**Product**

A five-axis benchtop robot arm with a motorised two-finger hand. We sell it to builders of laboratory test cells, who fit it into their own machines.

**Why**

Cell builders need to move vials between racks and instruments in a space too small for an industrial robot.

**Targets**

- Volume: about 1,000 a year.
- Payload: 1.5 kg at the tool flange, hand included.
- Hand: holds parts up to 0.5 kg and vials of 16 to 24 mm diameter (ISO 8362-1, 2R to 10R).
- Reach: at least 400 mm from the waist axis to the tool flange, over 270° round the base.
- Speed: waist 180°/s, shoulder 90°/s.
- Repeatability: ±0.05 mm at the flange.
- Mass: under 20 kg with the hand, without the deck.
- Base and everything fixed to it: within 280 × 200 mm, mating plugs aside.
- Room: indoors, 5 to 40 °C, IP30, one shift a day.
- No cables or hoses outside the arm between base and forearm.
- If power fails, the arm stays up and the hand keeps its grip.
- If control fails, no joint turns past its safe range.

**Interfaces**

- Deck: 12 mm aluminium plate with four M8 threads on 205 × 156 mm. Two 5 mm dowels stand on opposite sides, each 66 mm off the centre line: the left one 10 mm ahead of the front threads, the right one 12 mm behind the rear threads.
- Tool flange: ISO 9409-1-31.5-4-M5.
- Our separate controller: five servo axes and 24 V auxiliaries, through a 24-pole power cable and a 26-pole signal cable.
- Four 4 mm air lines, available at the forearm.

**Cost and making**

- Middle price class. Cost matters, but after repeatability.
- We mill, turn, cut sheet, wire and assemble. Suppliers offer moulding, forging, extrusion, sand and pressure-die casting, gears, rubber, printing, circuit boards and coating.

## Design

**What the loads ask**

1. **Worst case: arm stretched level.** Links of 250 and 160 mm, plus 72 mm from wrist to flange, give 482 mm of reach. I allow 1 kg of the payload for the hand, which leaves 0.5 kg for the part. As a harder case I also put the full 1.5 kg on the flange on top of the hand. I estimate 27.9 N m at the shoulder for that, still to be tested.

2. **Repeatability rules out ordinary gears.** At 400 mm, one arc minute of backlash moves the flange 400 × 0.00029 = 0.12 mm, more than the 0.1 mm band that the target allows. Planetary gearboxes lose on that. All five arm joints get strain wave reducers with crossed roller output bearings.

**Where the motors go**

3. **Shoulder and elbow motors lie across the upper arm.** A braked 50 W motor is 50 + 28 + 22 = 100 mm long, and the shoulder's neck is 79 mm wide, so it cannot lie there. In line with its reducer it would stack 100 + 44.5 mm out from the joint and block the bore. The upper arm is 168 mm over its covers and takes both motors. Belts lead to hollow reducers.

4. **The waist motor stands in the rear of the base.** It drives the hollow waist reducer by a belt under the deck.

5. **Drives, joint by joint.**

| Joint | Motor | Ratio | Rated / peak | Asked |
|---|---|---|---|---|
| Waist | 50 W | 3 × 50 | 14 / 43 N m | about 16 N m in short starts: an estimated 1 kg m² to 180°/s in 0.2 s |
| Shoulder | 50 W | 3 × 100 | 28.3 / 82 N m | 27.9 N m, estimated |
| Elbow | 50 W | 1.8 × 100 | 10 / 36 N m | about 9 N m in the harder case, estimated |
| Wrist pitch | 15 W | 1 × 100 | 3.1 / 9 N m | 2.6 N m with a 0.5 kg part, estimated |
| Tool roll | 15 W | 100 | 3.1 / 9 N m | part alone: 0.5 × 9.81 × 0.114 = 0.56 N m |

   The shoulder sum is (0.16 × 3 − 0.15 drag) × 100 × 0.86, or just over 28 N m before belt loss. At the motor's 4,500 rpm limit, waist and shoulder reach 180 and 90°/s.

6. **Shoulder, elbow and wrist pitch are held on both sides.** The reducer carries one side. On the other a hollow steel stub runs in a thin ball bearing: 50 × 65 × 7 at the shoulder, 40 × 52 × 7 at the elbow, 30 × 37 × 4 at the wrist. The bearing floats on its stub against a wave washer, so the two sides do not fight.

**Fourteen lines through turning joints**

7. **The harness crosses the first four joints on their axes.** Led round the shoulder's barrel, 60 mm in radius, it would need π × 60 = 188 mm of slack over 180° of travel. On the axis it only twists. At 360° per metre, the waist's ±150° needs 417 mm of free length, the shoulder 250, the elbow 320 and the wrist 250. A clamp or tie on each link from base to wrist keeps each span to its own joint.

8. **Acetal lines the steel.** A tube with a 17 mm bore lines the waist, and a bush lines each stub. The hand's lead leaves the forearm as an external coiled cord, so tool roll needs no hollow drive.

**Stopping without control or power**

9. **Two-stage stops on all five arm joints.** A steel pin runs in a curved track. It meets a rubber pad just past the range, then a metal end. At the shoulder, 82 N m at 46 mm is 1,783 N. Over 12 × 3.1 mm of pin that is 48 MPa, which A356 carries statically (yield about 83 MPa even as cast). Without a stop, roll would wind up the hand's cord if control failed. Its 4 mm pin stands in the reducer's housing and runs in a track in the hand adapter. One pin in one track must stay short of a full turn, so roll has ±160°; pads, metal ends and the gauge pin's hole take the other 40°. There 9 N m at 32.5 mm is 277 N, or 43 MPa over 4 × 1.6 mm of pin, which 6061 carries statically (yield 240 MPa).

10. **Four braked motors.** Roll has none. A brake would add 21 mm inside the wrist and take the room in which the leads rise from the motor's plugs.

**A hand that keeps its grip**

11. **A right- and left-hand screw closes both jaws.** A rack and pinion would run back when power fails. A 6 × 1 screw has a lead angle near 3°, well below its friction angle, so it locks. In line, the 44 mm motor and 68 mm screw would be 112 mm long in a 76 mm hand, so the motor lies beside the screw with a short belt.

12. **Vees of 120° on ball guides.** With 50 N at each nut, about 45 N reaches each vee. Four flanks at 26 N and friction 0.25 hold 26 N, over five times the weight of 0.5 kg.

**Bodies and covers**

13. **Five sand castings in A356.** Base, shoulder, upper arm frame, forearm and wrist are hollow. Milled from solid, the base alone would start as an 18.5 kg block (242 × 174 × 162.5 mm). Pressure dies are too much tooling for 1,000 a year. The cast side walls are mostly 5.5 to 7 mm thick; bearing seats, pilots and tracks are milled.

14. **One cheek of the upper arm is a separate 8 mm 6061 plate.** The arm closes round shoulder and forearm only after both reducers are screwed on.

15. **Covers are moulded in ABS**, 2 to 2.5 mm thick with draft, so belts, leads and earth screws can be reached.

**How the rest is made**

- Turned and drilled: waist hub, cable tube, stubs, bushes, tool flange, input cap.
- Turned, then milled: hand body, motor adapter, hand adapter, input shaft, toothed reducer pulleys.
- Milled from 6061 bar: jaws, fingers, rail plate, hand end plates, air manifold.
- Laser cut from 6061, then milled: the upper arm's side plate.
- From a board supplier: the encoder board.
- Laser cut from DC01 and zinc plated: motor plates, bottom plate, connector panel, clamp bar, and the harness guide, which is bent once.
- Die cut from hard NBR sheet: stop pads.
- Bought: motors, reducers, belts, bearings, rails, lead screw, sockets, clamps, pins, screws.

**Order of assembly**

1. Glue the stop pads into their tracks. Fit the waist reducer, hub and cable tube to the base.
2. Thread the harness through the tube and clamp it at the hub. Set on the shoulder and drive its screws from below through the deck.
3. Screw both reducers into the upper arm frame. Join it to the shoulder, and the forearm to it, through the bearing bores.
4. Fit the bearings, side plate and stubs, then motors and belts.
5. Slide the wrist into the fork. Fit its reducer, then the input cap with shaft as one cartridge, then the roll drive, with the stop pin pressed into its reducer, and the flange.
6. Fit the rear panel, lead on the harness with bare contacts, add plugs and terminals, and close the base.
7. Fit the covers, then the hand, built aside.
8. Set each joint's encoder count with a gauge pin, at the waist with a key. The arm and forearm covers on the harness side are off for this, as they hide the pin holes.

For service, motor plates slide in slots to tighten belts, and nipples take grease at the waist, shoulder, elbow and pitch reducers.

**Check against the brief**

In the model that follows, the points named under power and control failure are still open, as is all that is untested, not shown or not costed. All of them must be settled before it is released.

- Payload 1.5 kg: to be tested. With hand and part the shoulder needs about 27.9 − 7.1 + 2.9 = 23.7 of its 28.3 N m. It has 0.4 N m to spare in the harder case, and only if its reducer is bought to 0.15 N m of drag. A belt loss just over 1% uses that up, so this case must be worked out again or get a stronger motor. The full 1.5 kg is no rating for the finger tips.
- Part of 0.5 kg: to be tested; calculated hold 26 N.
- Vials 16 to 24 mm: met; the vees centre 11 to 31 mm.
- Reach: met, 482 mm over 300° for 400 over 270°.
- Speed: to be tested. The gearing allows 180 and 90°/s, but the motors' torque is rated at 3,000 rpm. At 4,500 rpm 50 W is 0.106 N m, where the shoulder takes 0.142 with hand and part, and 0.158 in the harder case. The motor's short-time torque there must be worked out from its curve, or a larger one fitted.
- Repeatability: to be tested.
- Mass: met, 17 kg of arm and an estimated 0.8 kg of hand, under 20 kg.
- Base: met, 252 × 174 mm over foot and battery cover, within 280 × 200.
- IP30: to be tested; joint gaps are 1.5 mm.
- Temperature and daily shift: to be tested.
- No outside lines up to the forearm: met. The elbow span is tight, an estimated 322 mm for 320 needed. Each line's free length must be worked out, and its bow in the upper arm widened if short.
- Power failure: missed at roll. The screw keeps the grip, and four joints are braked, to be tested. An off-centre load may turn the unbraked roll, and a broken belt would release its joint. Roll must be shown to hold hand and part without power, or get a brake and a longer wrist, for which the loads on pitch, elbow and shoulder must be worked out again. A life test must set when the belts of shoulder, elbow and pitch are replaced, and the manual demands a guard that keeps people from under the arm.
- Control failure: missed. All five arm joints have stops, but these are sized statically, with no impact counted. Roll's stop comes off with the hand, so the manual demands the same track in any tool that takes its place. Impact at full speed and load must be worked out and tested, and may ask for larger pins and pads. At the elbow's stop the covers pass about 1 mm apart, an estimate, so a pad that gives further there also needs a smaller range.
- Deck, flange, controller and air interfaces: met, with M8 bolts on 205 × 156 mm, both dowels in place, four M5 on 31.5 mm, 24 and 26 poles, and four 4 mm lines.
- Cost: not costed; parts and labour must be priced first.
- Volume: not shown. The processes suit 1,000 a year, but our milling and assembly hours must be worked out.

design.py (build123d, millimetres) builds the pieces and their assembly, and ends with product, the parts list, where each made piece names the folder of its shop programs. Its other words: bodies: what moves as one, the first standing still; joins: how the copies of a body hold; joints: a tree, each at 0 in the pose drawn; stops: copies that meet at the end of a range; couples: gears, screws, belts and cables; cables: drawn only; order: each copy with the way it comes from, and how far; show: about six seconds of the product at work; stands: false if it is held, hung or bolted down; mounted: what a wall, door or bench holds; yearly: how many are made in a year; spec: the ratings, loads, sizes and flows of such a product; drives: what moves each axis; tools: tool points with their payload; unit: two parts of one bought reducer or screw. Part 1 of 5:

FILE: design.py
import math
from collections import defaultdict, namedtuple
from functools import cache

from build123d import *


def cos(degrees):
    return math.cos(math.radians(degrees))


def tan(degrees):
    return math.tan(math.radians(degrees))


def polar(radius, degrees, about=(0, 0)):
    return about[0] + radius * cos(degrees), about[1] + radius * cos(degrees - 90)


def ring(diameter, count, start=0, about=(0, 0)):
    return [polar(diameter / 2, start + 360 * k / count, about) for k in range(count)]


def grid(xs, ys):
    return [(x, y) for x in xs for y in ys]


def span(belt):
    """The distance between the pulleys of an endless belt."""
    straight = (belt.teeth - (belt.driven + belt.driver) / 2) * belt.pitch
    step = (belt.driven - belt.driver) * belt.pitch / math.tau
    return (straight + math.sqrt(straight**2 - 8 * step**2)) / 4


# ---- Axes. A link's frame has X along the link, Y across it, and Z along its pitch axis toward the belt side.
SHOULDER_HEIGHT, UPPER_ARM, FOREARM, WRIST = 300, 250, 160, 72
POSE = {"waist": 0, "shoulder": 42, "elbow": 115, "pitch": 23, "roll": 8}
RANGE = {"waist": (-150, 150), "shoulder": (-60, 120), "elbow": (-110, 120), "pitch": (-90, 90), "roll": (-160, 160)}
ELBOW_AT, WRIST_AT = (UPPER_ARM, 0), (FOREARM, 0)

# ---- Shop sizes
CAST_DRAFT, CAST_R, ROOT_R = 1.1, 4, 2.5
LEAD_IN = 0.5
SLIP = 0.04  # off a pilot's diameter
TIGHT, FLOAT = 0.025, 0.02  # off a large bearing's N7 seat, and off a stub's ground g6 journal
SNUG = 0.008  # on the ground m5 journal of a miniature bearing
BOND = 0.02  # play for retaining compound round thin bearing rings, and in the bore of a wave generator
PRESS, DOWEL_GRIP, PLUG_GRIP = 0.2, 0.02, 0.04  # interference of an acetal tube or bush, a dowel and a plug's contacts
PITCH = {3: 0.5, 4: 0.7, 5: 0.8, 6: 1, 8: 1.25, 9: 0.75, 10: 1.5}
CLEAR = {3: 3.4, 4: 4.5, 5: 5.5, 6: 6.6, 8: 9}
WASHER = {3: (3.2, 7, 0.5), 4: (4.3, 9, 0.8), 8: (8.4, 16, 1.6)}  # ISO 7089
SET_SCREW_L, DOWEL_L, PIN_D, PIN_L = 3, 12, 3, 6
PIN_SLOT = 1  # a clocking pin's room in its slot, along the line to the pilot or pin that centres the piece
EDGE_BREAK, SLOT_FLARE = 0.3, 30  # on cut edges that a hand meets, and at this angle round the mouth of a pin's slot
HEAD_SINK = 3.3  # takes the head of an M3 cap screw
UP = (Align.CENTER, Align.CENTER, Align.MIN)
CENTRE = [(0, 0)]

Hollow = namedtuple("Hollow", "od flange pcd screws body depth out_z in_z bore shaft out_d out_pcd out_screw in_d in_pcd")
SIZE_20 = Hollow(95, 8, 84, 12, 74, 25.5, 19, -31.5, 21, 26, 62, 46, 4, 34, 27.5)
SIZE_14 = Hollow(74, 7, 64, 8, 54, 26, 19, -32.5, 14, 18, 45, 34, 3, 27, 20.5)
OUTPUT_SCREWS, INPUT_SCREWS, PILOT = 8, 6, 2
UNIT_THREAD = 1.5  # depth of a hollow unit's tapped holes, in diameters
Flat = namedtuple("Flat", "od length body body_z flange_z pcd out_d out_h out_pcd mouth cam_z hub_z")
FLAT_11 = Flat(62, 16.5, 48, 2.5, 11.5, 55, 34, 6.5, 23, 30, 7, 11.5)
FLAT_14 = Flat(74, 18, 74, 0.5, 4, 66, 54, 9, 46.5, 38, 11.5, 7.5)
FLAT_SCREWS, FLAT_START, FLAT_PILOT, CAM_H, CAM_HUB_D, CAM_HUB_H = 6, 30, 12, 4.5, 12, 4
Servo = namedtuple("Servo", "side stator brake encoder pilot shaft shaft_l pcd screw")
SERVO_50, SERVO_15 = Servo(40, 50, 28, 22, 30, 8, 25, 46, 4), Servo(25, 37, 21, 18, 20, 5, 14, 28, 3)
SHAFT_FLAT, SHAFT_ROUND = 0.5, 5.5  # the depth of a motor shaft's flat, and the length before it begins
MOTOR_EARTH, MOTOR_EARTH_DEPTH = Plane((0, -SERVO_15.side / 2, 5 - SERVO_15.stator), (0, 0, -1), (0, -1, 0)), 7  # M4, in a small motor's rear shield
MOTOR_PLUG, PLUG_NOSES = (10, 8, 6), {"Motor plug": (7, 5), "Encoder plug": (8, 3)}  # neither nose enters the other's socket
RATIO = {"waist": 50, "shoulder": 100, "elbow": 100, "pitch": 100, "roll": 100}
Belt = namedtuple("Belt", "pitch teeth driven driver")
WAIST_BELT, SHOULDER_BELT, ELBOW_BELT = Belt(3, 92, 51, 17), Belt(3, 105, 51, 17), Belt(3, 92, 36, 20)
PITCH_BELT, HAND_BELT = Belt(2, 100, 20, 20), Belt(2, 37, 20, 20)
BELT_W = 6
Tooth = namedtuple("Tooth", "land back wide high groove_r depth tip_r")
TOOTH = {3: Tooth(0.38, 0.85, 1.7, 1.17, 0.95, 1.28, 0.25), 2: Tooth(0.25, 0.38, 1.05, 0.73, 0.6, 0.78, 0.15)}  # HTD 3M and GT2
GROOVE_FLARE = 9
PULLEY_WEB, PULLEY_SKIRT, PULLEY_HUB, PULLEY_HUB_D, PULLEY_FACE = 4, 5, 7, 16, 7
SHOULDER_BEARING, ELBOW_BEARING, WRIST_BEARING = (50, 65, 7), (40, 52, 7), (30, 37, 4)
ROLLER, LIP_SEAL = 2, (8, 4)
WAVE_ROOM, WAVE_DRAWN, WAVE_FREE = 1.2, 1.4, 2.5  # a wave washer is drawn nearly as squeezed, with parallel waves
INPUT_BEARING, PILOT_BEARING, SCREW_BEARING = (5, 13, 4), (3, 7, 3), (3, 7, 3)

# ---- Stops: a steel pin runs in a curved track. Past each end of the range it meets a pad of hard rubber, and before that is squeezed
# by a tenth, the track's round metal end under the pad. This takes the drive's peak torque at 50 MPa, before links or covers meet
# place: the pin's angle in its own link. zero: that link's angle in the other. soft, hard: degrees from the range's end to pad and metal.
Stop = namedtuple("Stop", "d length radius place zero sense depth pad_l pad_t soft hard")
STOPS = {
    "waist": Stop(10, 28, 57, 180, 0, 1, 7, 18, 3, 1, 2.5),
    "shoulder": Stop(12, 22, 46, 0, 90, -1, 7, 16, 3, 1, 2.5),
    "elbow": Stop(8, 16, 33.5, 180, 0, 1, 7, 8, 3, 0.3, 0.8),
    "pitch": Stop(6, 20, 26.5, 0, -90, -1, 4, 7, 2, 0.5, 1.5),
    "roll": Stop(4, 10, 32.5, 180, 0, -1, 4.5, 6, 2, 0.5, 1.3),
}
TRACK_PLAY, PAD_PLAY, PULL_THREAD = 0.5, 0.1, (4, 6)

# ---- Origins: a loose gauge pin, at the waist a key, enters both links at these angles while an encoder's count is set
ORIGIN = {"waist": 0, "shoulder": 30, "elbow": 90, "pitch": 0, "roll": 0}
ORIGIN_HOLES = {"shoulder": (46, 180), "elbow": (32.5, -90), "pitch": (33, 0), "roll": (34, 0)}  # radius and angle in the outer piece
ORIGIN_SLOT, ORIGIN_SLOT_X, ORIGIN_SLOT_DEPTH = (19, 4), 77.5, 2.5  # the key's slots end short of the room under the hub

# ---- Harness clamps: a padded ring on a leg, with one screw and a peg. The lines that lie packed in it squeeze the pad
Clamp = namedtuple("Clamp", "bore width screw foot")
BUNDLE_CLAMP, BUNDLE_EYE, LEAD_CLAMP = Clamp(15, 10, 4, (0, -16)), Clamp(23, 10, 4, (0, -18)), Clamp(9, 8, 3, (-9, 0))
CLAMP_H, PEG_D, PEG_HOLE, SQUEEZE = 18, 3, 3.2, 0.5

# ---- Base
BASE_R, BASE_H, BASE_REAR, BASE_REAR_HALF, BASE_CORNER_R = 77, 162.5, 150, 70, 11
ROOF_KNEE, ROOF_SLOPE, ROOF_R = 84, 33, 60
FOOT_X, FOOT_HALF, FOOT_H = (-80, 162), 87, 14
FOOT_STEPS = [(16, 94, 26), (102, 162, 18)]
FOOT_RELIEFS = [(-40, 30, 4), (16, 101, 11)]
FOOT_FRONT_BOLTS, FOOT_REAR_BOLTS, FOOT_JACKS = grid([-62], (-78, 78)), grid([143], (-78, 78)), grid([116], (-80, 80))
FLANK_SCREWS = grid([114], (69.5, 78.5))  # they close two threads for a cable clip in the near flank
BENCH_PLATE, BENCH_PLATE_T = (290, 220), 12  # only the part of the cell's deck that lies under the foot
FOOT_DOWELS = [(-72, -66), (155, 66)]
BASE_WALL, DECK_UNDER, DECK_Z = 6, 147, 156
BOTTOM_Z, BOTTOM_BOSS_H, BOTTOM_INSET, SHEET_T = 5, 20, 2, 2
BOTTOM_SCREWS = [(-66, 0), *grid([45], (-64, 64)), *grid([124], (-60, 60))]
BAR_X, BAR_Z, BAR_W, BAR_SPAN = 11, 11, 15, 130
BAR_SCREWS, BASE_CLAMP_AT = ring(BAR_SPAN, 2, 90, (BAR_X, 0)), [(BAR_X, 0)]
WAIST_MOTOR_X, WAIST_MOTOR_Z = span(WAIST_BELT), 109
PLATE_SIZE, PLATE_T, PLATE_SLOTS, SLOT_TRAVEL = (46, 68), 3, grid((-14, 14), (-28.5, 28.5)), 3
WAIST_PLATE_SCREWS = [(WAIST_MOTOR_X + x, y) for x, y in PLATE_SLOTS]
HUB_D, HUB_Z, HUB_RIM, HUB_BOSS, HUB_H, HUB_PCD = 128, 168, 6, 88, 14, 2 * STOPS["waist"].radius
HUB_SCREWS, WAIST_STOP_AT = ring(HUB_PCD, 6, 30), ring(HUB_PCD, 1, STOPS["waist"].place)
GUIDE_W, GUIDE_END, GUIDE_DROP, GUIDE_R, GUIDE_SCREWS = 44, 39, 20, 3, grid([33], (-14, 14))
GUIDE_FACE = Plane((CLAMP_H, 0, BUNDLE_CLAMP.width / 2 - GUIDE_DROP), (0, 0, 1), (-1, 0, 0))  # the seat of the hub's clamp
TUBE_BORE, TUBE_D, TUBE_SEAT, TUBE_L = 17, 20, 22, 66

# ---- Rear panel, seen from behind
PANEL_FACE = Plane((146.5, 0, 69), (0, 1, 0), (1, 0, 0))
PANEL, PANEL_T, PANEL_WINDOW, PANEL_SCREWS, REAR_WALL = (112, 94), 3, (102, 74), grid((-46, 0, 46), (-42, 42)), 10
Socket = namedtuple("Socket", "at hole pitch poles male")
SOCKETS = {"Power socket": Socket((-28, -21), 20, 21, 24, True), "Signal socket": Socket((28, -21), 16, 18, 26, False)}
SOCKET_FLANGE_T, SOCKET_BACK = 2, 10
PANEL_AIR, UNION_THREAD, UNION_HEX, UNION_HEAD, UNION_L, UNION_NUT_H = grid((-7, 7), (-29, -15)), 9, 11, 6, 26, 2.5
EARTH_AT, LUG_T, LUG_BARREL, LUG_L = [(-46, -30)], 0.75, 3.3, 17
BATTERY_Y, BATTERY_LID, LID_EAR, EAR_T = 16, (89, 42, 22), 4, 2.5
CELL_D, CELL_L, CELL_Z, CELLS = 14.5, 25, 11.5, grid([15.5 * k for k in range(-2, 3)], [0])
HOLDER, HOLDER_SCREWS, HOLDER_BUSH, BUSH_HOLE = (80, 30, 15), grid((-15.5, 15.5), [0]), [(0, -10)], 6
BOARD, BOARD_T, BOARD_R, BOARD_SCREWS, BOARD_STANDOFF, CLINCH_HOLE = (90, 38), 1.6, 2, grid((-40, 40), (-14, 14)), 12, 4.2
BOARD_ENCODERS, BOARD_SIGNAL, BOARD_BATTERY = grid([14 * k for k in range(-2, 3)], [13]), (-15, -13), (14, -13)

# ---- Shoulder: X forward and Y up from the shoulder axis
LINK_HALF, JOINT_GAP = 39.5, 1.5
DRUM_R, SHOULDER_FOOT, SLANT_Y, SLANT, SLANT_FALL, DRUM_EDGE_R = 74.5, -136, -79, 27, 2.5, 2
BARREL_R, THROAT_X, THROAT_Y, THROAT_R, CREASE_R, APRON_SLOPE, NECK_DRAFT = 60, 40, -93, 32, 22, 39, 1.5
SHOULDER_WALL, SHOULDER_ROOM_Z, SHOULDER_RING_TOP, SHOULDER_MOUTH = 7, (-29, 33), -111, 94
WEB_Z, SHOULDER_SEAT_Z, ELBOW_SEAT_Z, SHOULDER_RECESS, ELBOW_RECESS = 13, 15, 16, 99, 76
HATCH_FACE, HATCH, SHOULDER_LID = Plane((-57.5, -20, 0), (0, 0, 1), (-1, 0, 0)), (26, 28), (54, 40, 8)
JIG_HOLE_AT, JIG_HOLE_D = [(5, -109)], 6
JIG_HOLE_DEPTH = 4  # blind, so that the drum stays closed round the harness
SHOULDER_EARTH_AT = [(19, 0)]  # beside the hatch, under its cover

# ---- Upper arm
FORK_HALF = LINK_HALF + JOINT_GAP
ARM_HALF, ELBOW_R, ARM_WAIST_R = 43, 42, 30
ARM_CROWN = [(-64, 74), (-32, 84), (264, 84), (296, 74)]
ARM_CROWN_R, ARM_CROWN_BLEND, ARM_COVER_DRAFT, ARM_COVER_EDGE, ARM_COVER_WALL = 450, 60, 3, 5, 2.5
ARM_COVER_SCREWS, STANDOFF, STANDOFF_HEX, STANDOFF_THREAD, RIM_GAP = [(42, 28), (202, 28)], 25, 5.5, 6, 0.4
ARM_COVER_RESTS = [(x, -y) for x, y in ARM_COVER_SCREWS]
ARM_BOX, ARM_BOX_WALL = [(76, 22), (88, 42), (173, 42), (191, 10)], 6
CHEEK_Z, CHEEK_INSET, ARM_MOTOR_Z, MOTOR_PAD, MOTOR_WINDOW = 49, 3.7, 53, (98, 72), (94, 42)
SHOULDER_MOTOR_X, ELBOW_MOTOR_X = span(SHOULDER_BELT), UPPER_ARM - span(ELBOW_BELT)
MOTORS_MID = round((SHOULDER_MOTOR_X + ELBOW_MOTOR_X) / 2)
SIDE_PLATE_SCREWS, SIDE_PLATE_DOWELS = grid((102, 160), (-32.5, 32.5)), grid([131], (-32.5, 32.5))
ARM_CLAMP_AT, ARM_EYE_AT, ARM_EARTH_AT = [(58, 0)], [(188, -12)], [(64, 29)]  # on the side plate
Stub = namedtuple("Stub", "bearing bore pilot reach flange pcd screw")
SHOULDER_STUB = Stub(SHOULDER_BEARING, 42, 54, CHEEK_Z - LINK_HALF, 73, 64, 4)
ELBOW_STUB = Stub(ELBOW_BEARING, 33, 43, CHEEK_Z - LINK_HALF, 58, 51, 3)
STUB_FLANGE_T, BUSH_WALL = 3, 1.5

# ---- Forearm
FOREARM_R, HOOD_R, FORK_R, FOREARM_BAND, FOREARM_FACET, FORK_ROOT = 43.5, 41, 38.5, 20, 5.5, 108
FOREARM_COVER_R, FOREARM_COVER_Z, FOREARM_COVER_NOSE, COVER_WALL = (40, 35.8), 54, (55, 7), 2
FOREARM_COVER_SCREWS, CLIP_REACH = [(118, -27), (126, 27)], 9  # the second screw lies behind the cord
AIR_PORTS, FITTING_D = grid([74.5 + 8.2 * k for k in range(4)], [-25.5]), 8
FITTING_H, FITTING_THREAD, BARB_H = 13, 5, 8
MANIFOLD_W, MANIFOLD_T, MANIFOLD_SCREWS = 9, 11, grid([108.5], (-25.5, -15.5))
HAND_PORT, HAND_PORT_SIZE, PORT_FLANGE, PORT_BACK, PORT_PLUG_H = (97, 27), (22, 8), 4, 7, 16
PORT_SCREW_SPAN, PORT_EAR_T, CORD_GRIP = 30, 4, (12, 7, 4)
TRANSPORT_SCREW_AT = [(48, 32)]
FOREARM_WALL, FOREARM_ROOM_Z = 5.5, (-29, 31)
HARNESS_WINDOW = [(58, 6), (70.5, 30.5), (104, 30.5), (104, 20), (96, 8)]
FOREARM_CLAMP_AT, WRIST_CLIP_AT, WRIST_CLIP_D, FOREARM_EARTH_AT = [(80, 21)], [(110, 7)], 6, [(116, -3)]  # seen from the service cover
PITCH_MOTOR_X, PITCH_MOTOR_Z, PITCH_MOTOR_WINDOW = FOREARM - span(PITCH_BELT), 37, (30, 27)
SMALL_PLATE, SMALL_PLATE_SLOTS = [(-15, 13), (-4, 26), (16, 26)], grid([6], (-20, 20))
PITCH_PLATE_SCREWS = [(PITCH_MOTOR_X + x, y) for x, y in SMALL_PLATE_SLOTS]

# ---- Wrist: Z up the tool axis from the pitch axis, Y toward the belt side
WRIST_HALF, WRIST_DEEP, WRIST_TOP, WRIST_FOOT, WRIST_FOOT_R, WRIST_CONE, TAIL_R = 23, 35, 14, -40, 33, 16, 57
WRIST_ROOM, WRIST_EAR, WRIST_PILOT, WRIST_CAP_SCREWS = (40, 35), (36, 23), 1.5, grid([25], (-10, 10))
WRIST_STUB = Stub(WRIST_BEARING, 24, 32, LINK_HALF - WRIST_HALF, 46, 39, 3)
PITCH_UNIT_Z = WRIST_HALF - WRIST_PILOT
PILOT_BEARING_Z, WRIST_EARTH_AT = FLAT_11.out_h - PILOT_BEARING[2], [(-27, 13)]
TIE_POST_AT, TIE_Z, TIE_REACH = [(-24, -12)], 32, (STANDOFF_HEX + WRIST_CLIP_D) / 2
CAP_SPIGOT, CAP_T, CAP_BOSS_D, CAP_BOSS_H, PITCH_PULLEY_Z, SMALL_PULLEY_L = 3, 3, 17, 4.8, 43.3, 8
ADAPTER_D, ADAPTER_T, ADAPTER_SPIGOT, ADAPTER_SCREWS = 72, 5.5, 42, grid((-26.5, 26.5), (-6, 6))
ADAPTER_PIN_R, ADAPTER_PIN_L, UNIT_PIN_OUT, ROLL_MOTOR_Z, ROLL_MOTOR_RECESS = 26.5, 8, 2.2, 3.5, 35
ADAPTER_PIN_AT, UNIT_PIN_AT = [(-ADAPTER_PIN_R, 0)], [(ADAPTER_PIN_R, 0)]  # they clock the adapter on the wrist, and the roll reducer on the adapter
INDEX_MARK, INDEX_MARK_W, INDEX_MARK_L, INDEX_MARK_DEPTH = 212, 2.2, 3.5, 0.5
PITCH_SEAL, ROLL_SEAL, SEAL_CORD = 36, 41, 1.5
ROLL_GREASE_PORT = Plane((*polar(FLAT_14.od / 2, 60), 13), z_dir=(*polar(1, 60), 0))
PITCH_GREASE_PORT, PITCH_RELIEF_PORT = [(-11.5, 0)], [(0, 11.5)]
ROLL_UNIT_Z = WRIST_FOOT - ADAPTER_T - FLAT_14.length
FLANGE_D, FLANGE_BORE, FLANGE_BORE_DEPTH, FLANGE_PCD, FLANGE_DOWEL = 40, 20, 6, 31.5, 5  # ISO 9409-1-31.5-4-M5
FLANGE_H, FLANGE_RIM = WRIST + ROLL_UNIT_Z, 3
FLANGE_SCREWS, FLANGE_DOWEL_AT, FLANGE_PIN_AT = ring(FLANGE_PCD, 4, 45), ring(FLANGE_PCD, 1), ring(FLANGE_PCD, 1, 180)
FLANGE_DOWEL_OUT = 3.7  # the m6 dowel is tapped into the flange's H7 hole, and shut in by the reducer and the floor of the hand's slot

# ---- Hand: Z up from the flange face; the jaws slide along Y
HAND_D, HAND_TOP, HAND_FOOT, HAND_FLAT, HAND_SKIRT = 76, -4, -70, 31, 8
HAND_SCREWS, HAND_SCREW_SEAT, HAND_SPIGOT, HAND_PIN_AT = grid((-26, 26), (-19.5, 19.5)), -48, 54, [(19.5, 26)]
HAND_PLATE, HAND_PLATE_T, HAND_PLATE_ROWS = (34, 65), 4.5, (-11.5, -47.5)
HAND_PLATE_SCREWS = grid((-4.5, 4.5), HAND_PLATE_ROWS)
BELT_PLATE_SCREWS = grid((-12.5, 12.5), HAND_PLATE_ROWS)
HAND_SOCKET_AT, HAND_SOCKET_THREAD, HAND_SPARE_AT, HAND_PLUG_METAL, HAND_PLUG_L = [(-11, -28)], 10, grid([9], (-11, -17)), 22, 58
BOOT_RIBS = (29, 34.5)
LEAD_SCREW_Z, LEAD_SCREW_D, LEAD, THREAD_HALF, END_PLAY = -42, 6, 1, 22.5, 0.2
NUT_D, NUT_L, NUT_FLATS, NUT_FLOAT, NUT_ROOM_TOP = 10, 8, 8, 0.2, LEAD_SCREW_Z + 8.5
HAND_MOTOR_Z, HAND_MOTOR_D, HAND_MOTOR_L, HAND_MOTOR_PILOT, HAND_SHAFT = LEAD_SCREW_Z + span(HAND_BELT), 22, 44, 10, 4
HAND_MOTOR_SCREWS, HAND_MOTOR_SLIDE, HAND_MOTOR_PLAY = ring(17, 2), 1.6, 0.2  # the motor slides in slots to tighten the belt
KEY_HOLE, KEY_PLUG_L = 5, 4  # in the belt plate, over each motor screw
HAND_MOTOR_PLUG, HAND_MOTOR_NOSE = (8, 10, 4), (4, 8)
HAND_WALL_Y, BELT_ROOM, WIRE_ROOM, WIRE_ROOM_Z, WIRE_CHANNEL, WIRE_CHANNEL_X = (18, 20.5), (19, 20), (45, 33), -44.5, (14, 8), -9
RAIL_PLATE, RAIL_PLATE_TOP, RAIL_Z, RAIL_SHOULDER, RAIL_PLATE_SCREWS = (44.5, 56), -50.5, -56, 1, grid((-19.5, 19.5), (-7, 7))
RAIL_X, RAIL, RAIL_WAIST, RAIL_HOLES, RAIL_SCREW_SEAT = 12.25, (55, 9, 6.5), 7.4, (-20, 0, 20), 3  # size 9 miniature rail
CARRIAGE, CARRIAGE_BLOCK_L, CARRIAGE_GAP, CARRIAGE_HOLES, CARRIAGE_THREAD = (39.9, 20, 10), 29.9, 2, grid((-8, 8), (-7.5, 7.5)), 3  # its long carriage
CARRIAGE_Y, RAIL_PLATE_PINS = 3.5, [(RAIL_X, 10), (-RAIL_X, -10)]
JAW_Y, JAW_TAB, JAW_FOOT, JAW_TRAVEL = 28, (20, 6), -105, (-2.5, 9.5)
JAW_SOLE, JAW_SOLE_T, JAW_BACK, JAW_GAP, JAW_R, JAW_SLOT = (-8.5, 20), 5.5, 23.75, 0.5, 4.5, 30
YOKE_Y, YOKE, YOKE_TOP, YOKE_SLOT, BUFFER_D, BUFFER_OUT = 14.5, (13, 5), -38.5, 15, 5, 1
FINGER_T, FINGER_ROOT_T, FINGER_W, FINGER_TOP, FINGER_BAR, FINGER_L = 8, 6, 21, -80, (-106, -125), 126
FINGER_R = 4.5  # the inside corner of the L is round
FINGER_SCREWS = grid((-5.5, 5.5), (-87, -100))
FINGER_PINS = grid([0], (-84, -101))
FINGER_PAD, FINGER_VEE, VEE_ANGLE = (24, 18), 20, 120  # the vees centre vials from 11 to 31 across

# ---- Harness
POWER_D, LIGHT_D, SIGNAL_D, EARTH_D, AIR_D = 4, 3.5, 3, 2, 4
MOVING_BEND, FIXED_BEND = 5, 3.1  # radius of a bend in cable diameters: in a loop that moves, and the least at a fixed end
BUNDLE_R, WRIST_LOOP_R = 26, 19.5  # radius of the bends along the middle of the bundle, and of the wrist's three leads
BUNDLE_CORE = {"shoulder power": POWER_D, "elbow power": POWER_D, "pitch power": POWER_D}
BUNDLE_LAYER = {
    "air 4": AIR_D, "air 2": AIR_D, "roll encoder": SIGNAL_D, "air 1": AIR_D, "air 3": AIR_D, "elbow encoder": SIGNAL_D,
    "earth": EARTH_D, "shoulder encoder": SIGNAL_D, "hand": LIGHT_D, "pitch encoder": SIGNAL_D, "roll power": LIGHT_D,
}
LINES, CORE_D, CORE_START, LAYER_START = BUNDLE_CORE | BUNDLE_LAYER, 8.6, -30, -70
# The corners of the service loops, each in its link's frame
WAIST_LOOP = [(-44, 0, 29), (-44, -53, 38), (53, -53, 57), (53, 53, 57), (0, 53, 57), (0, 0, 57)]
SHOULDER_LOOP = [(0, 0, 219), (36, -15, 232), (46, 3, 298), (3, -4, 317), (0, -33, SHOULDER_HEIGHT)]
ELBOW_LOOP = [(138, 30)]
FORK_LOOP, FORK_LOOP_Z = [(150, 27), (186, 25), (187, -25), (123, -31), (118, 15), (166, 8)], 48.5
WRIST_LOOP = [(-4, -18.5, -5)]
CORD_D, COIL_R, COIL_TURNS = 5, 7.5, 19
CORD_LOOP = [(101, -33, -92), (118, -52, -92), (130, -34, -66)]
COIL_PATH = [(-49, -33, 24), (-64, -29, -48), (-107, -26, -88)]

WORLD, FLIP = Location(), Rot(180, 0, 0)
BASE_FRAME = Pos(0, 0, BENCH_PLATE_T)
TURRET = BASE_FRAME * Rot(0, 0, POSE["waist"])
SHOULDER_FRAME = TURRET * Plane((0, 0, SHOULDER_HEIGHT), (-1, 0, 0), (0, 1, 0)).location
ARM_FRAME = SHOULDER_FRAME * Rot(0, 0, 90 - POSE["shoulder"])
FOREARM_FRAME = ARM_FRAME * Pos(*ELBOW_AT) * Rot(0, 0, -POSE["elbow"])
WRIST_FRAME = FOREARM_FRAME * Pos(*WRIST_AT) * Rot(0, 0, -POSE["pitch"]) * Plane((0, 0, 0), (0, -1, 0), (-1, 0, 0)).location
HAND_FRAME = WRIST_FRAME * Pos(0, 0, -WRIST) * Rot(0, 0, POSE["roll"])
SIDE = Plane.XZ  # seen from -Y: its heights count toward -Y


# ---- Outer bodies and the rooms inside them


def circles(d, at=CENTRE):
    with BuildSketch() as outline:
        with Locations(*at):
            Circle(d / 2)
    return outline.sketch


def rounded_polygon(corners, radius):
    with BuildSketch() as outline:
        with BuildLine():
            FilletPolyline(*corners, radius=radius, close=True)
        make_face()
    return outline.sketch


def both_sides(half):
    """The corners of an outline that is symmetric about X."""
    return [(x, -y) for x, y in half] + half[::-1]


def rounded_rectangle(length, width, radius, at=(0, 0)):
    with BuildSketch() as outline:
        with Locations(at):
            RectangleRounded(length, width, radius)
    return outline.sketch


def link_outline(r0, r1, length):
    """Two round ends and their tangents."""
    lean = math.degrees(math.acos((r0 - r1) / length))
    (x0, y0), (x1, y1) = polar(r0, lean), polar(r1, lean, (length, 0))
    with BuildSketch() as outline:
        with BuildLine():
            Line((x0, -y0), (x1, -y1))
            ThreePointArc((x1, -y1), (length + r1, 0), (x1, y1))
            Line((x1, y1), (x0, y0))
            ThreePointArc((x0, y0), (-r0, 0), (x0, -y0))
        make_face()
    return outline.sketch


def prism(outline, z0, z1, draft=0, plane=Plane.XY):
    """The outline drawn from z0 to z1, narrowing by the draft as it goes."""
    solids = []
    for face in outline.faces():
        solid = Solid.extrude(plane.offset(z0) * face, plane.z_dir * (z1 - z0))
        walls = [f for f in solid.faces() if abs(f.normal_at().dot(plane.z_dir)) < 0.5]
        solids.append(solid.draft(walls, plane.offset(z0), draft if z1 > z0 else -draft) if draft else solid)
    return Part(solids)


def flank_angle(radius, rear, half):
    """The angle round the base's drum at which a flank leaves it."""
    return math.degrees(math.atan2(half, rear) + math.acos(radius / math.hypot(rear, half)))


def base_plan(inset=0):
    radius, rear, half = BASE_R - inset, BASE_REAR - (REAR_WALL if inset == BASE_WALL else inset), BASE_REAR_HALF - inset
    x, y = polar(radius, flank_angle(radius, rear, half))
    with BuildSketch() as plan:
        with BuildLine():
            Polyline((x, -y), (rear, -half), (rear, half), (x, y))
            ThreePointArc((x, y), (-radius, 0), (x, -y))
        make_face()
        fillet(plan.vertices().group_by(Axis.X)[-1], BASE_CORNER_R)
    return plan.sketch


def base_hull(inset, roof, z0):
    with BuildSketch() as side:
        knee, far = ROOF_KNEE + (BASE_H - roof - inset / cos(ROOF_SLOPE)) / tan(ROOF_SLOPE), 2 * BASE_R + 10
        Polygon((-far, -1), (far, -1), (far, roof - (far - knee) * tan(ROOF_SLOPE)), (knee, roof), (-far, roof), align=None)
        fillet(side.vertices().sort_by_distance((knee, roof, 0))[0], ROOF_R - inset)
    with BuildPart() as hull:
        add(prism(base_plan(inset), z0, BASE_H + 1, CAST_DRAFT))
        add(prism(side.sketch, -far, far, plane=Plane.XZ), mode=Mode.INTERSECT)
        fillet([e for e in hull.edges() if e.bounding_box().min.Z > BASE_H / 2], CAST_R)
    return hull.part


@cache
def base_outer():
    def pad(x0, x1):
        return rounded_rectangle(x1 - x0, 2 * FOOT_HALF, 2, ((x0 + x1) / 2, 0))

    with BuildPart() as body:
        add(base_hull(0, BASE_H, FOOT_H))
        add(prism(pad(*FOOT_X), FOOT_H, 0, 2))
        fillet(body.faces().filter_by(Plane.XY).sort_by(Axis.Z)[1].inner_wires().edges(), ROOT_R)
        for x0, x1, top in FOOT_STEPS:
            add(prism(pad(x0, x1), FOOT_H, top, 2))
        for x0, x1, top in FOOT_RELIEFS:
            for side in (-1, 1):
                add(prism(rounded_rectangle(x1 - x0, 20, 3, ((x0 + x1) / 2, side * (FOOT_HALF + 2))), 0, top, 3), mode=Mode.SUBTRACT)
    return body.part


@cache
def base_room():
    with BuildPart() as room:
        add(base_hull(BASE_WALL, BASE_H - BASE_WALL - 1, 0))
        add(prism(circles(2 * BASE_R - 4), BASE_H, DECK_UNDER, 2), mode=Mode.SUBTRACT)
        add(prism(circles(13, WAIST_PLATE_SCREWS), BASE_H, WAIST_MOTOR_Z + PLATE_T, 1.5), mode=Mode.SUBTRACT)
        add(prism(circles(16, BOTTOM_SCREWS + BAR_SCREWS), 0, BOTTOM_BOSS_H, 2), mode=Mode.SUBTRACT)
    return room.part


def neck_profile(inset=0):
    """Side view of the shoulder: barrel, hollow throat, and the apron that runs out to the drum's rim."""
    r, front, rear, low, far = BARREL_R - inset, THROAT_X - inset, inset - BARREL_R, SHOULDER_FOOT - 20, DRUM_R + 8
    crease, knee = (front, -math.sqrt(r * r - front * front)), (front, THROAT_Y - inset * tan(45 - APRON_SLOPE / 2))
    with BuildSketch() as side:
        with BuildLine():
            Polyline((rear, 0), (rear, low), (far, low), (far, knee[1] - (far - front) * tan(APRON_SLOPE)), knee, crease)
            ThreePointArc(crease, (0, r), (rear, 0))
        make_face()
        fillet(side.vertices().sort_by_distance((*knee, 0))[0], THROAT_R + inset)
        fillet(side.vertices().sort_by_distance((*crease, 0))[0], CREASE_R + inset)
    return side.sketch


def slanted_drum(inset, foot):
    """The shoulder's drum, cut on a slant that falls toward the front and a little to each side."""
    far, top = DRUM_R + 10, SLANT_Y - inset / cos(SLANT)
    with BuildSketch() as wedge:
        Polygon((-far, -170), (far, -170), (far, top - far * tan(SLANT)), (-far, top + far * tan(SLANT)), align=None)
    with BuildPart() as drum:
        for side in (-1, 1):
            add(prism(wedge.sketch, 0, side * far, SLANT_FALL))
        add(prism(circles(2 * (DRUM_R - inset)), 0, -foot, plane=Plane.XZ), mode=Mode.INTERSECT)
    return drum.part


@cache
def shoulder_outer():
    with BuildPart() as drum:
        add(slanted_drum(0, SHOULDER_FOOT))
        split(bisect_by=Plane.XY)
        fillet(drum.edges().filter_by(GeomType.ELLIPSE), DRUM_EDGE_R)
    with BuildPart() as body:
        add(prism(neck_profile(), 0, LINK_HALF, NECK_DRAFT))
        fillet(body.edges().group_by(Axis.Z)[-1], CAST_R)
        add(prism(circles(2 * DRUM_R - 3), -BARREL_R - 1, -SHOULDER_FOOT - 1, plane=SIDE), mode=Mode.INTERSECT)
        add(drum.part)
        fillet([e for e in body.edges(Select.NEW) if e.center().Z > 1], ROOT_R)
        mirror(about=Plane.XY)
    return body.part


@cache
def shoulder_room():
    with BuildPart() as room:
        for end in SHOULDER_ROOM_Z:
            add(prism(neck_profile(SHOULDER_WALL), 0, end, NECK_DRAFT))
        fillet([e for e in room.edges() if abs(e.center().Z) > 25], CAST_R)
        add(prism(circles(2 * (DRUM_R - SHOULDER_WALL) - 3), -BARREL_R, -SHOULDER_RING_TOP - 1, plane=Plane.XZ), mode=Mode.INTERSECT)
        add(slanted_drum(SHOULDER_WALL, SHOULDER_RING_TOP))
        split(bisect_by=Plane.YZ.offset(THROAT_X - 6), keep=Keep.BOTTOM)
        add(prism(circles(SHOULDER_MOUTH), -SHOULDER_RING_TOP - 0.5, -SHOULDER_FOOT, plane=Plane.XZ))
        add(prism(circles(2 * BARREL_R - 6), LINK_HALF, WEB_Z, 2), mode=Mode.SUBTRACT)
    return room.part


def arm_outline(inset=0):
    with BuildSketch() as outline:
        add(link_outline(ARM_HALF - inset, ELBOW_R - inset, UPPER_ARM))
        Circle(BARREL_R - inset)
        fillet([v for v in outline.vertices() if 0 < v.X < BARREL_R and abs(v.Y) > 1], ARM_WAIST_R + inset)
    return outline.sketch


@cache
def frame_outer():
    with BuildPart() as body:
        add(prism(arm_outline(CHEEK_INSET), FORK_HALF, CHEEK_Z, ARM_COVER_DRAFT))
        add(prism(rounded_polygon(both_sides(ARM_BOX), 8), FORK_HALF, -FORK_HALF, CAST_DRAFT))
        add(prism(rounded_rectangle(*MOTOR_PAD, 4, (MOTORS_MID, 0)), CHEEK_Z, ARM_MOTOR_Z, 5))
    return body.part


@cache
def frame_room():
    with BuildSketch() as mouth:
        add(rounded_polygon(both_sides(ARM_BOX), 12))
        offset(amount=-ARM_BOX_WALL)
    with BuildPart() as room:
        add(prism(mouth.sketch, -FORK_HALF, FORK_HALF, CAST_DRAFT))
        fillet(room.edges().group_by(Axis.Z)[-1], 3)
        add(prism(circles(11, SIDE_PLATE_SCREWS + SIDE_PLATE_DOWELS), -FORK_HALF, FORK_HALF, -CAST_DRAFT), mode=Mode.SUBTRACT)
    return room.part


@cache
def arm_cover_body(inset=0):
    """A deep skirt under a face that is crowned across and falls away at both ends."""
    line = [(x, z - inset) for x, z in ARM_CROWN]
    centre = ARM_CROWN[1][1] - ARM_CROWN_R
    with BuildPart() as crown:
        with BuildSketch(Plane.XZ) as section:
            Polygon((line[0][0], centre), (line[-1][0], centre), *line[::-1], align=None)
            fillet(section.vertices().group_by(Axis.Y)[-1], ARM_CROWN_BLEND - inset)
        revolve(section.sketch.rotate(Axis((0, 0, centre), (1, 0, 0)), -20), Axis((0, 0, centre), (1, 0, 0)), 40)
    with BuildPart() as body:
        add(prism(arm_outline(inset), FORK_HALF + RIM_GAP, ARM_CROWN[1][1] + 2, ARM_COVER_DRAFT))
        add(crown.part, mode=Mode.INTERSECT)
        fillet([e for e in body.edges() if e.bounding_box().min.Z > CHEEK_Z], ARM_COVER_EDGE - inset)
    return body.part


def forearm_outline(inset=0):
    """The hood over the motor, and the slimmer cheeks of the fork."""
    with BuildSketch() as outline:
        add(link_outline(FOREARM_R - inset, HOOD_R - inset, FOREARM))
        split(bisect_by=Plane.YZ.offset(FORK_ROOT - 0.5 - inset), keep=Keep.BOTTOM)
        add(link_outline(FORK_R + 1 - inset, FORK_R - inset, FOREARM))
    return outline.sketch


@cache
def forearm_outer():
    """A nearly flat band along the middle, and a facet toward each side."""
    with BuildPart() as body:
        for side in (-1, 1):
            add(prism(forearm_outline(), 0, side * FOREARM_BAND, CAST_DRAFT))
            add(prism(forearm_outline(FOREARM_BAND * tan(CAST_DRAFT)), side * FOREARM_BAND, side * LINK_HALF, FOREARM_FACET))
    return body.part


@cache
def fork_gap(half=WRIST_HALF + JOINT_GAP):
    with BuildSketch() as gap:
        with Locations((FOREARM, 0)):
            Circle(TAIL_R + 2)
            RectangleRounded(2 * (FOREARM - FORK_ROOT), 2 * TAIL_R + 20, 5)
    return prism(gap.sketch, -half, half)


@cache
def forearm_room():
    with BuildSketch() as side:
        add(link_outline(FOREARM_R - FOREARM_WALL, HOOD_R - FOREARM_WALL, FOREARM))
        split(bisect_by=Plane.YZ.offset(FORK_ROOT - 4), keep=Keep.BOTTOM)
        with Locations(WRIST_AT):
            Circle(TAIL_R + 5.5, mode=Mode.SUBTRACT)
        fillet(side.vertices().group_by(Axis.X)[-1].sort_by(Axis.Y)[::3], CAST_R)
    with BuildPart() as room:
        for end in FOREARM_ROOM_Z:
            add(prism(side.sketch, 0, end, CAST_DRAFT))
        add(prism(circles(2 * FOREARM_R + 2), LINK_HALF, WEB_Z, 2), mode=Mode.SUBTRACT)
        fillet([e for e in room.edges() if all(abs(v.Z) > 1 for v in e.vertices())], ROOT_R)
    return room.part


@cache
def forearm_cover_body(inset=0):
    """Round at the wrist, and pointed at the elbow to clear the upper arm when folded."""
    nose = FOREARM_COVER_NOSE
    with BuildSketch() as wedge:
        Polygon(*both_sides([nose, (nose[0] + 50 * tan(30), nose[1] + 50), (2 * FOREARM, nose[1] + 50)]), align=None)
        if inset:
            offset(amount=-inset, kind=Kind.INTERSECTION)
    with BuildSketch() as outline:
        add(link_outline(*(r - inset for r in FOREARM_COVER_R), FOREARM))
        add(wedge.sketch, mode=Mode.INTERSECT)
        fillet([v for v in outline.vertices() if v.X < FORK_ROOT], 5 - inset)
    with BuildPart() as body:
        add(prism(outline.sketch, LINK_HALF, FOREARM_COVER_Z - inset, 3))
        fillet(body.edges().group_by(Axis.Z)[-1], 3 - inset)
    return body.part


@cache
def wrist_outer(stock=0):
    """A rounded block that runs into the round foot; its two cheeks are machined."""
    with BuildPart() as body:
        add(prism(rounded_rectangle(2 * WRIST_DEEP, 2 * (WRIST_HALF + 3), 9), WRIST_EAR[1] + stock, WRIST_FOOT - stock, CAST_DRAFT))
        with Locations((0, 0, WRIST_FOOT - 5)):
            Cone(WRIST_FOOT_R - 5 * tan(WRIST_CONE), WRIST_FOOT_R + 75 * tan(WRIST_CONE), 80, align=UP, mode=Mode.INTERSECT)
    return body.part


@cache
def wrist_cap_body(inset=0):
    with BuildPart() as body:
        add(prism(rounded_rectangle(2 * (WRIST_DEEP - inset), 2 * (WRIST_HALF - 0.5 - inset), 6 - inset), WRIST_TOP, TAIL_R + 1, 1.5))
        Cylinder(TAIL_R - inset, 4 * WRIST_HALF, rotation=(90, 0, 0), mode=Mode.INTERSECT)
        fillet([e for e in body.edges() if e.bounding_box().min.Z > WRIST_TOP + 5], 3.5 - inset)
    return body.part


@cache
def lid_body(size, inset=0):
    length, width, height = size
    with BuildPart() as body:
        add(prism(rounded_rectangle(length - 2 * inset, width - 2 * inset, 7 - inset), 0, height - inset, 3))
        fillet(body.edges().group_by(Axis.Z)[-1], 4 - inset)
    return body.part


# ---- Machined features. Each runs from its mouth at z0 to z1, in the coordinates of its plane.
# drill, tap through: right through. tap, ream: to depth. sink: flat-bottomed. seat: a fitted bore with a lead-in.
# pocket: "at" is a sketch and d the cutter. slot: a fitted pocket with a lead-in. track: "at" is (centre, radius, first angle, last angle) and d the width.
Cut = namedtuple("Cut", "name kind d at z0 z1 plane", defaults=[Plane.XY])


def hole_profile(cut):
    """Radius and depth along a round feature, from its mouth."""
    r, depth = cut.d / 2, abs(cut.z1 - cut.z0)
    if cut.kind == "tap":
        core = r - PITCH[cut.d] / 2
        return [(r, 0), (r, depth), (core, depth), (core, depth + 2 * PITCH[cut.d])]
    if cut.kind == "seat":
        return [(r + LEAD_IN, 0), (r, LEAD_IN), (r, depth)]
    if cut.kind == "ream":
        return [(r + 0.3, 0), (r, 0.3), (r, depth), (r - 0.1, depth), (r - 0.1, depth + 0.6)]
    return [(r, 0), (r, depth)]


def turned(profile):
    """A body of revolution about Z from its corners (radius, z)."""
    with BuildPart() as body:
        with BuildSketch(Plane.XZ):
            Polygon(*profile, align=None)
        revolve(axis=Axis.Z)
    return body.part


def on(frame, points, z=0, flip=False, turn=0):
    """Places at points of a frame, at height z, turned about and, if flipped, facing down its Z."""
    frame = frame.location if isinstance(frame, Plane) else frame
    return [frame * Pos(x, y, z) * Rot(0, 0, turn) * (FLIP if flip else WORLD) for x, y in points]


def track_outline(cut):
    centre, radius, first, last = cut.at
    with BuildSketch() as track:
        if last - first == 360:
            with Locations(centre):
                Circle(radius + cut.d / 2)
                Circle(radius - cut.d / 2, mode=Mode.SUBTRACT)
        else:
            SlotArc(Edge.make_three_point_arc(*(polar(radius, a, centre) for a in (first, (first + last) / 2, last))), cut.d)
    return track.sketch


def pin_slot(name, d, at, toward, z0, z1):
    """Takes a pin of diameter d between its flanks, and points toward what centres the piece."""
    with BuildSketch() as slot:
        with Locations(at):
            SlotCenterToCenter(PIN_SLOT, d + SLIP, rotation=math.degrees(math.atan2(toward[1] - at[1], toward[0] - at[0])))
    return Cut(name, "slot", d - 1, slot.sketch, z0, z1)


def slot_mouth(cut):
    with BuildSketch() as mouth:
        add(cut.at)
        offset(amount=EDGE_BREAK)
    return mouth.sketch


def machine(cuts):
    """Cuts the features from the part that is being built."""
    for cut in cuts:
        if cut.kind == "slot":
            add(prism(slot_mouth(cut), cut.z0, cut.z0 + math.copysign(EDGE_BREAK / tan(SLOT_FLARE), cut.z1 - cut.z0), SLOT_FLARE, cut.plane), mode=Mode.SUBTRACT)
        if cut.kind in ("pocket", "slot", "track"):
            add(prism(track_outline(cut) if cut.kind == "track" else cut.at, cut.z0, cut.z1, plane=cut.plane), mode=Mode.SUBTRACT)
        else:
            profile = hole_profile(cut)
            tool = turned([(0, 0), *profile, (0, profile[-1][1])])
            with Locations(*on(cut.plane, cut.at, cut.z0, cut.z1 < cut.z0)):
                add(tool, mode=Mode.SUBTRACT)


def disc(d, z0, z1, at=CENTRE, mode=Mode.ADD, plane=Plane.XY):
    add(prism(circles(d, at), z0, z1, plane=plane), mode=mode)


def block(x, y, z, mode=Mode.ADD):
    """A box between two values of each coordinate."""
    with Locations((min(x), min(y), min(z))):
        Box(*(abs(b - a) for a, b in (x, y, z)), align=Align.MIN, mode=mode)


def cut_flat(d, z0, z1):
    """A flat toward X on a shaft."""
    block((d / 2 - SHAFT_FLAT, d), (-d, d), (z0, z1), Mode.SUBTRACT)


def stop_angles(joint, beyond):
    """The angles round a track at which its pin stands so far beyond the two ends of the range."""
    stop = STOPS[joint]
    first, last = sorted(stop.zero + stop.place + stop.sense * limit for limit in RANGE[joint])
    return first - beyond, last + beyond


def pad_sweep(stop):
    """The angle from the centre of a pad's hollow face to that of its round end."""
    return math.degrees(stop.pad_l / stop.radius)


def pin_reach(joint):
    """How far a stop pin stands out of its link, across the joint's gap and into the track."""
    return JOINT_GAP + STOPS[joint].depth - TRACK_PLAY


def stop_track(joint, face, inward, plane=Plane.XY):
    """A shallow track whose ends hold the pads, and a shorter one in its floor whose ends stop the pin."""
    stop = STOPS[joint]
    play = math.degrees(TRACK_PLAY / 2 / stop.radius)
    beds, ends = (((0, 0), stop.radius, *stop_angles(joint, beyond)) for beyond in (stop.soft + pad_sweep(stop), stop.hard - play))
    return [
        Cut("stop track and pad beds", "track", stop.d + TRACK_PLAY, beds, face, face + inward * stop.pad_t, plane),
        Cut("stop track to its metal ends", "track", stop.d + TRACK_PLAY, ends, face + inward * stop.pad_t, face + inward * stop.depth, plane),
    ]


TRACKS = {
    "waist": stop_track("waist", BASE_H - JOINT_GAP, -1),
    "shoulder": stop_track("shoulder", -LINK_HALF, 1),
    "elbow": stop_track("elbow", -LINK_HALF, 1),
    "pitch": stop_track("pitch", WRIST_HALF, -1, SIDE),
    "roll": stop_track("roll", HAND_SKIRT, -1),
}
WAIST_PIN_Z = BASE_H - pin_reach("waist")
ROLL_STOP_AT = ring(2 * STOPS["roll"].radius, 1, STOPS["roll"].place)
ROLL_PIN_Z = HAND_SKIRT - STOPS["roll"].depth + TRACK_PLAY - FLANGE_H  # from the roll reducer's output face


def origin_hole(joint):
    """Where the gauge pin enters the link that has the stop track."""
    radius, angle = ORIGIN_HOLES[joint]
    return [polar(radius, angle + STOPS[joint].zero + STOPS[joint].sense * ORIGIN[joint])]


def origin_slot(side):
    return rounded_rectangle(*ORIGIN_SLOT, 1.9, (side * ORIGIN_SLOT_X, 0))

def shifted(points, dx=0, dy=0):
    return [(x + dx, y + dy) for x, y in points]


def mirrored(points):
    return [(x, -y) for x, y in points]


def flange_holes(unit, about=(0, 0)):
    return ring(unit.pcd, unit.screws, 180 / unit.screws, about)


def output_holes(unit):
    return ring(unit.out_pcd, OUTPUT_SCREWS)


def flat_holes(pcd, about=(0, 0)):
    return ring(pcd, FLAT_SCREWS, FLAT_START, about)


def stub_holes(stub, about=(0, 0)):
    return ring(stub.pcd, 4, 45, about)


def motor_holes(servo):
    return ring(servo.pcd, 4, 45)


def socket_holes(socket):
    return grid(*[(-socket.pitch / 2, socket.pitch / 2)] * 2)


def lid_holes(size):
    return ring(size[0] + 2 * LID_EAR, 2)


def driven_seats(unit, recess, bearing, seat_z):
    """What a link needs to hang between a reducer's output and a support bearing."""
    face = FORK_HALF - unit.out_z
    return [
        Cut("reducer recess", "sink", recess, CENTRE, LINK_HALF, face + PILOT),
        Cut("output pilot", "seat", unit.out_d, CENTRE, face + PILOT, face),
        Cut("shaft clearance", "sink", unit.shaft + 4, CENTRE, face, WEB_Z - 1),
        Cut("output screws", "drill", CLEAR[unit.out_screw], output_holes(unit), face, WEB_Z),
        Cut("bearing seat", "seat", bearing[1] - TIGHT, CENTRE, -LINK_HALF, bearing[2] - LINK_HALF),
        Cut("bearing shoulder", "sink", bearing[1] - 4, CENTRE, bearing[2] - LINK_HALF, 11 - LINK_HALF),
        Cut("screw seat on the web", "sink", unit.out_pcd + 10, CENTRE, WEB_Z - 1, seat_z),
    ]


# ---- Castings

FLANK = -flank_angle(BASE_R, BASE_REAR, BASE_REAR_HALF)
FLANK_FACE = Plane((*polar(BASE_R, FLANK), FOOT_H), (*polar(1, FLANK + 90), 0), (*polar(1, FLANK), tan(CAST_DRAFT)))
BASE_CUTS = [
    Cut("hub clearance", "sink", HUB_D + 4, CENTRE, BASE_H, BASE_H - JOINT_GAP),
    Cut("reducer flange seat", "sink", SIZE_20.od + 2, CENTRE, BASE_H - JOINT_GAP, DECK_Z),
    Cut("reducer bore", "seat", SIZE_20.body, CENTRE, DECK_Z, DECK_UNDER - 1),
    *TRACKS["waist"],
    Cut("origin key slot", "pocket", 3, origin_slot(1), BASE_H, BASE_H - ORIGIN_SLOT_DEPTH),
    Cut("reducer screws", "tap through", 3, flange_holes(SIZE_20), DECK_Z, DECK_UNDER),
    Cut("access to the hub screws", "drill", 10, HUB_SCREWS, DECK_Z, DECK_UNDER),
    Cut("bottom plate recess", "pocket", 18, base_plan(BOTTOM_INSET - 0.5), 0, BOTTOM_Z),
    Cut("bottom plate screws", "tap", 4, BOTTOM_SCREWS, BOTTOM_Z, BOTTOM_Z + 8),
    Cut("clamp bar seats", "sink", BAR_W + 2, BAR_SCREWS, BOTTOM_Z, BAR_Z),
    Cut("clamp bar screws", "tap through", 4, BAR_SCREWS, BAR_Z, BOTTOM_BOSS_H),
    Cut("front dowel", "ream", FLANGE_DOWEL + DOWEL_GRIP, FOOT_DOWELS[:1], 0, DOWEL_L / 2 + 1),
    pin_slot("rear dowel slot", FLANGE_DOWEL, *FOOT_DOWELS[::-1], 0, DOWEL_L / 2 + 1),
    Cut("motor plate screws", "tap", 4, WAIST_PLATE_SCREWS, WAIST_MOTOR_Z + PLATE_T, WAIST_MOTOR_Z + PLATE_T + 8),
    Cut("front bolts", "drill", CLEAR[8], FOOT_FRONT_BOLTS, 0, FOOT_H),
    Cut("rear bolts", "drill", CLEAR[8], FOOT_REAR_BOLTS, 0, FOOT_STEPS[1][2]),
    Cut("bonding screws", "tap through", 5, FOOT_JACKS, 0, FOOT_STEPS[1][2]),
    Cut("panel seat", "pocket", 12, rounded_rectangle(PANEL[0] + 3, PANEL[1] + 3, 6.5), 4, 0, PANEL_FACE),
    Cut("panel window", "pocket", 12, rounded_rectangle(*PANEL_WINDOW, 6.5), 0, -REAR_WALL, PANEL_FACE),
    Cut("panel screws", "tap through", 4, PANEL_SCREWS, 0, -REAR_WALL, PANEL_FACE),
    Cut("flank screws", "tap through", 3, FLANK_SCREWS, 0, -BASE_WALL - 1, FLANK_FACE),
]


def make_base():
    with BuildPart() as base:
        add(base_outer())
        add(base_room(), mode=Mode.SUBTRACT)
        machine(BASE_CUTS)
    return base.part


HUB_SEAT = SHOULDER_HEIGHT - HUB_Z - HUB_RIM
SHOULDER_CUTS = [
    *driven_seats(SIZE_20, SHOULDER_RECESS, SHOULDER_BEARING, SHOULDER_SEAT_Z),
    *TRACKS["shoulder"],
    Cut("origin pin hole", "ream", PIN_D, origin_hole("shoulder"), -LINK_HALF, 5 - LINK_HALF),
    Cut("origin key slot", "pocket", 3, origin_slot(-1), -SHOULDER_FOOT, -SHOULDER_FOOT - ORIGIN_SLOT_DEPTH, SIDE),
    Cut("jig hole", "sink", JIG_HOLE_D, JIG_HOLE_AT, -DRUM_R, JIG_HOLE_DEPTH - DRUM_R),
    Cut("hub seat", "seat", HUB_D, CENTRE, -SHOULDER_FOOT, HUB_SEAT, SIDE),
    Cut("hub screws", "tap", 5, HUB_SCREWS, HUB_SEAT, HUB_SEAT - 9.5, SIDE),
    Cut("stop pin", "ream", STOPS["waist"].d + DOWEL_GRIP, ring(HUB_PCD, 1), HUB_SEAT, SHOULDER_HEIGHT - WAIST_PIN_Z - STOPS["waist"].length, SIDE),
    Cut("cover seat", "pocket", 12, rounded_rectangle(2 * LINK_HALF + 14, 62, 6.5, (0, 10.5)), 3, 0, HATCH_FACE),
    Cut("hatch", "pocket", 12, rounded_rectangle(*HATCH, 6.5), 0, -10, HATCH_FACE),
    Cut("cover screws", "tap", 3, lid_holes(SHOULDER_LID), 0, -8, HATCH_FACE),
    Cut("earth screw", "tap", 4, SHOULDER_EARTH_AT, 0, -8, HATCH_FACE),
    Cut("transport bracket seat", "sink", 7, CENTRE, BARREL_R + 0.5, BARREL_R - 1, Plane.YZ),
    Cut("transport bracket thread", "tap", 3, CENTRE, BARREL_R - 1, BARREL_R - 8, Plane.YZ),
]


def make_shoulder():
    with BuildPart() as shoulder:
        add(shoulder_outer())
        add(shoulder_room(), mode=Mode.SUBTRACT)
        machine(SHOULDER_CUTS)
    return shoulder.part


ARM_PLATE_SCREWS = shifted(PLATE_SLOTS, SHOULDER_MOTOR_X) + shifted(PLATE_SLOTS, ELBOW_MOTOR_X)
FRAME_CUTS = [
    Cut("shoulder reducer bore", "seat", SIZE_20.body, CENTRE, FORK_HALF, CHEEK_Z + 2),
    Cut("elbow reducer bore", "seat", SIZE_14.body, [ELBOW_AT], FORK_HALF, CHEEK_Z + 2),
    Cut("side plate screws", "tap", 5, SIDE_PLATE_SCREWS, -FORK_HALF, 10 - FORK_HALF),
    Cut("side plate dowels", "ream", FLANGE_DOWEL - DOWEL_GRIP, SIDE_PLATE_DOWELS, -FORK_HALF, 6 - FORK_HALF),
    Cut("motor window", "pocket", 8, rounded_rectangle(*MOTOR_WINDOW, 4.5, (MOTORS_MID, 0)), ARM_MOTOR_Z, FORK_HALF - 4),
    Cut("reducer screws", "tap through", 3, flange_holes(SIZE_20) + flange_holes(SIZE_14, ELBOW_AT), CHEEK_Z, FORK_HALF),
    Cut("cover standoffs", "tap through", 3, ARM_COVER_SCREWS + ARM_COVER_RESTS, CHEEK_Z, FORK_HALF),
    Cut("motor plate screws", "tap", 4, ARM_PLATE_SCREWS, ARM_MOTOR_Z, ARM_MOTOR_Z - 8),
]


def make_upper_arm_frame():
    with BuildPart() as frame:
        add(frame_outer())
        add(frame_room(), mode=Mode.SUBTRACT)
        machine(FRAME_CUTS)
    return frame.part


def small_plate_outline(grow=0, x=0):
    with BuildSketch() as outline:
        add(rounded_polygon(shifted(both_sides(SMALL_PLATE), x), 3))
        if grow:
            offset(amount=grow)
    return outline.sketch


FORK_INSIDE, PITCH_FLANGE_Z = WRIST_HALF + JOINT_GAP, PITCH_UNIT_Z + FLAT_11.flange_z
WRIST_STOP_AT = [(FOREARM + STOPS["pitch"].radius, 0)]
LEAD_CLAMP_SCREW_AT = mirrored(shifted(FOREARM_CLAMP_AT, *LEAD_CLAMP.foot))
FOREARM_CUTS = [
    *driven_seats(SIZE_14, ELBOW_RECESS, ELBOW_BEARING, ELBOW_SEAT_Z),
    *TRACKS["elbow"],
    Cut("elbow origin pin hole", "ream", PIN_D, origin_hole("elbow"), -LINK_HALF, 5 - LINK_HALF),
    Cut("wrist origin pin hole", "ream", PIN_D, [polar(*ORIGIN_HOLES["pitch"], WRIST_AT)], -LINK_HALF, 0.3 - FORK_INSIDE),
    Cut("clamp screw's spot face", "sink", 9, LEAD_CLAMP_SCREW_AT, LINK_HALF, PITCH_MOTOR_Z),
    Cut("clamp screw", "tap through", LEAD_CLAMP.screw, LEAD_CLAMP_SCREW_AT, PITCH_MOTOR_Z, FOREARM_ROOM_Z[1]),
    Cut("clamp peg", "drill", PEG_HOLE, mirrored(FOREARM_CLAMP_AT), PITCH_MOTOR_Z, FOREARM_ROOM_Z[1]),
    Cut("earth screw", "tap", 4, mirrored(FOREARM_EARTH_AT), -LINK_HALF, 8 - LINK_HALF),
    Cut("wrist reducer flange seat", "sink", FLAT_11.od + 1, [WRIST_AT], LINK_HALF, PITCH_FLANGE_Z),
    Cut("wrist reducer bore", "seat", FLAT_11.body, [WRIST_AT], PITCH_FLANGE_Z, FORK_INSIDE - 1),
    Cut("wrist reducer screws", "tap through", 3, flat_holes(FLAT_11.pcd, WRIST_AT), PITCH_FLANGE_Z, FORK_INSIDE),
    Cut("motor plate seat", "pocket", 8, small_plate_outline(1.5, PITCH_MOTOR_X), LINK_HALF, PITCH_MOTOR_Z),
    Cut("motor window", "pocket", 8, rounded_rectangle(*PITCH_MOTOR_WINDOW, 4.5, (PITCH_MOTOR_X, 0)), PITCH_MOTOR_Z, FOREARM_ROOM_Z[1] - 1),
    Cut("motor plate screws", "tap through", 3, PITCH_PLATE_SCREWS, PITCH_MOTOR_Z, FOREARM_ROOM_Z[1]),
    Cut("belt cover screws", "tap", 3, FOREARM_COVER_SCREWS, LINK_HALF, LINK_HALF - 7),
    Cut("stub bore", "seat", WRIST_STUB.pilot, [WRIST_AT], -LINK_HALF, 1 - FORK_INSIDE),
    Cut("harness window", "pocket", 6, rounded_polygon(both_sides(HARNESS_WINDOW), 3.5), -LINK_HALF, FOREARM_ROOM_Z[0] + 3),
    Cut("stub, cover, manifold and clip screws", "tap", 3, stub_holes(WRIST_STUB, WRIST_AT) + mirrored(FOREARM_COVER_SCREWS + MANIFOLD_SCREWS + WRIST_CLIP_AT), -LINK_HALF, 7 - LINK_HALF),
    Cut("wrist stop pin", "ream", STOPS["pitch"].d - DOWEL_GRIP, WRIST_STOP_AT, -LINK_HALF, 0.3 - FORK_INSIDE),
    Cut("transport bracket thread", "tap through", 3, TRANSPORT_SCREW_AT, -LINK_HALF, FOREARM_ROOM_Z[0]),
]
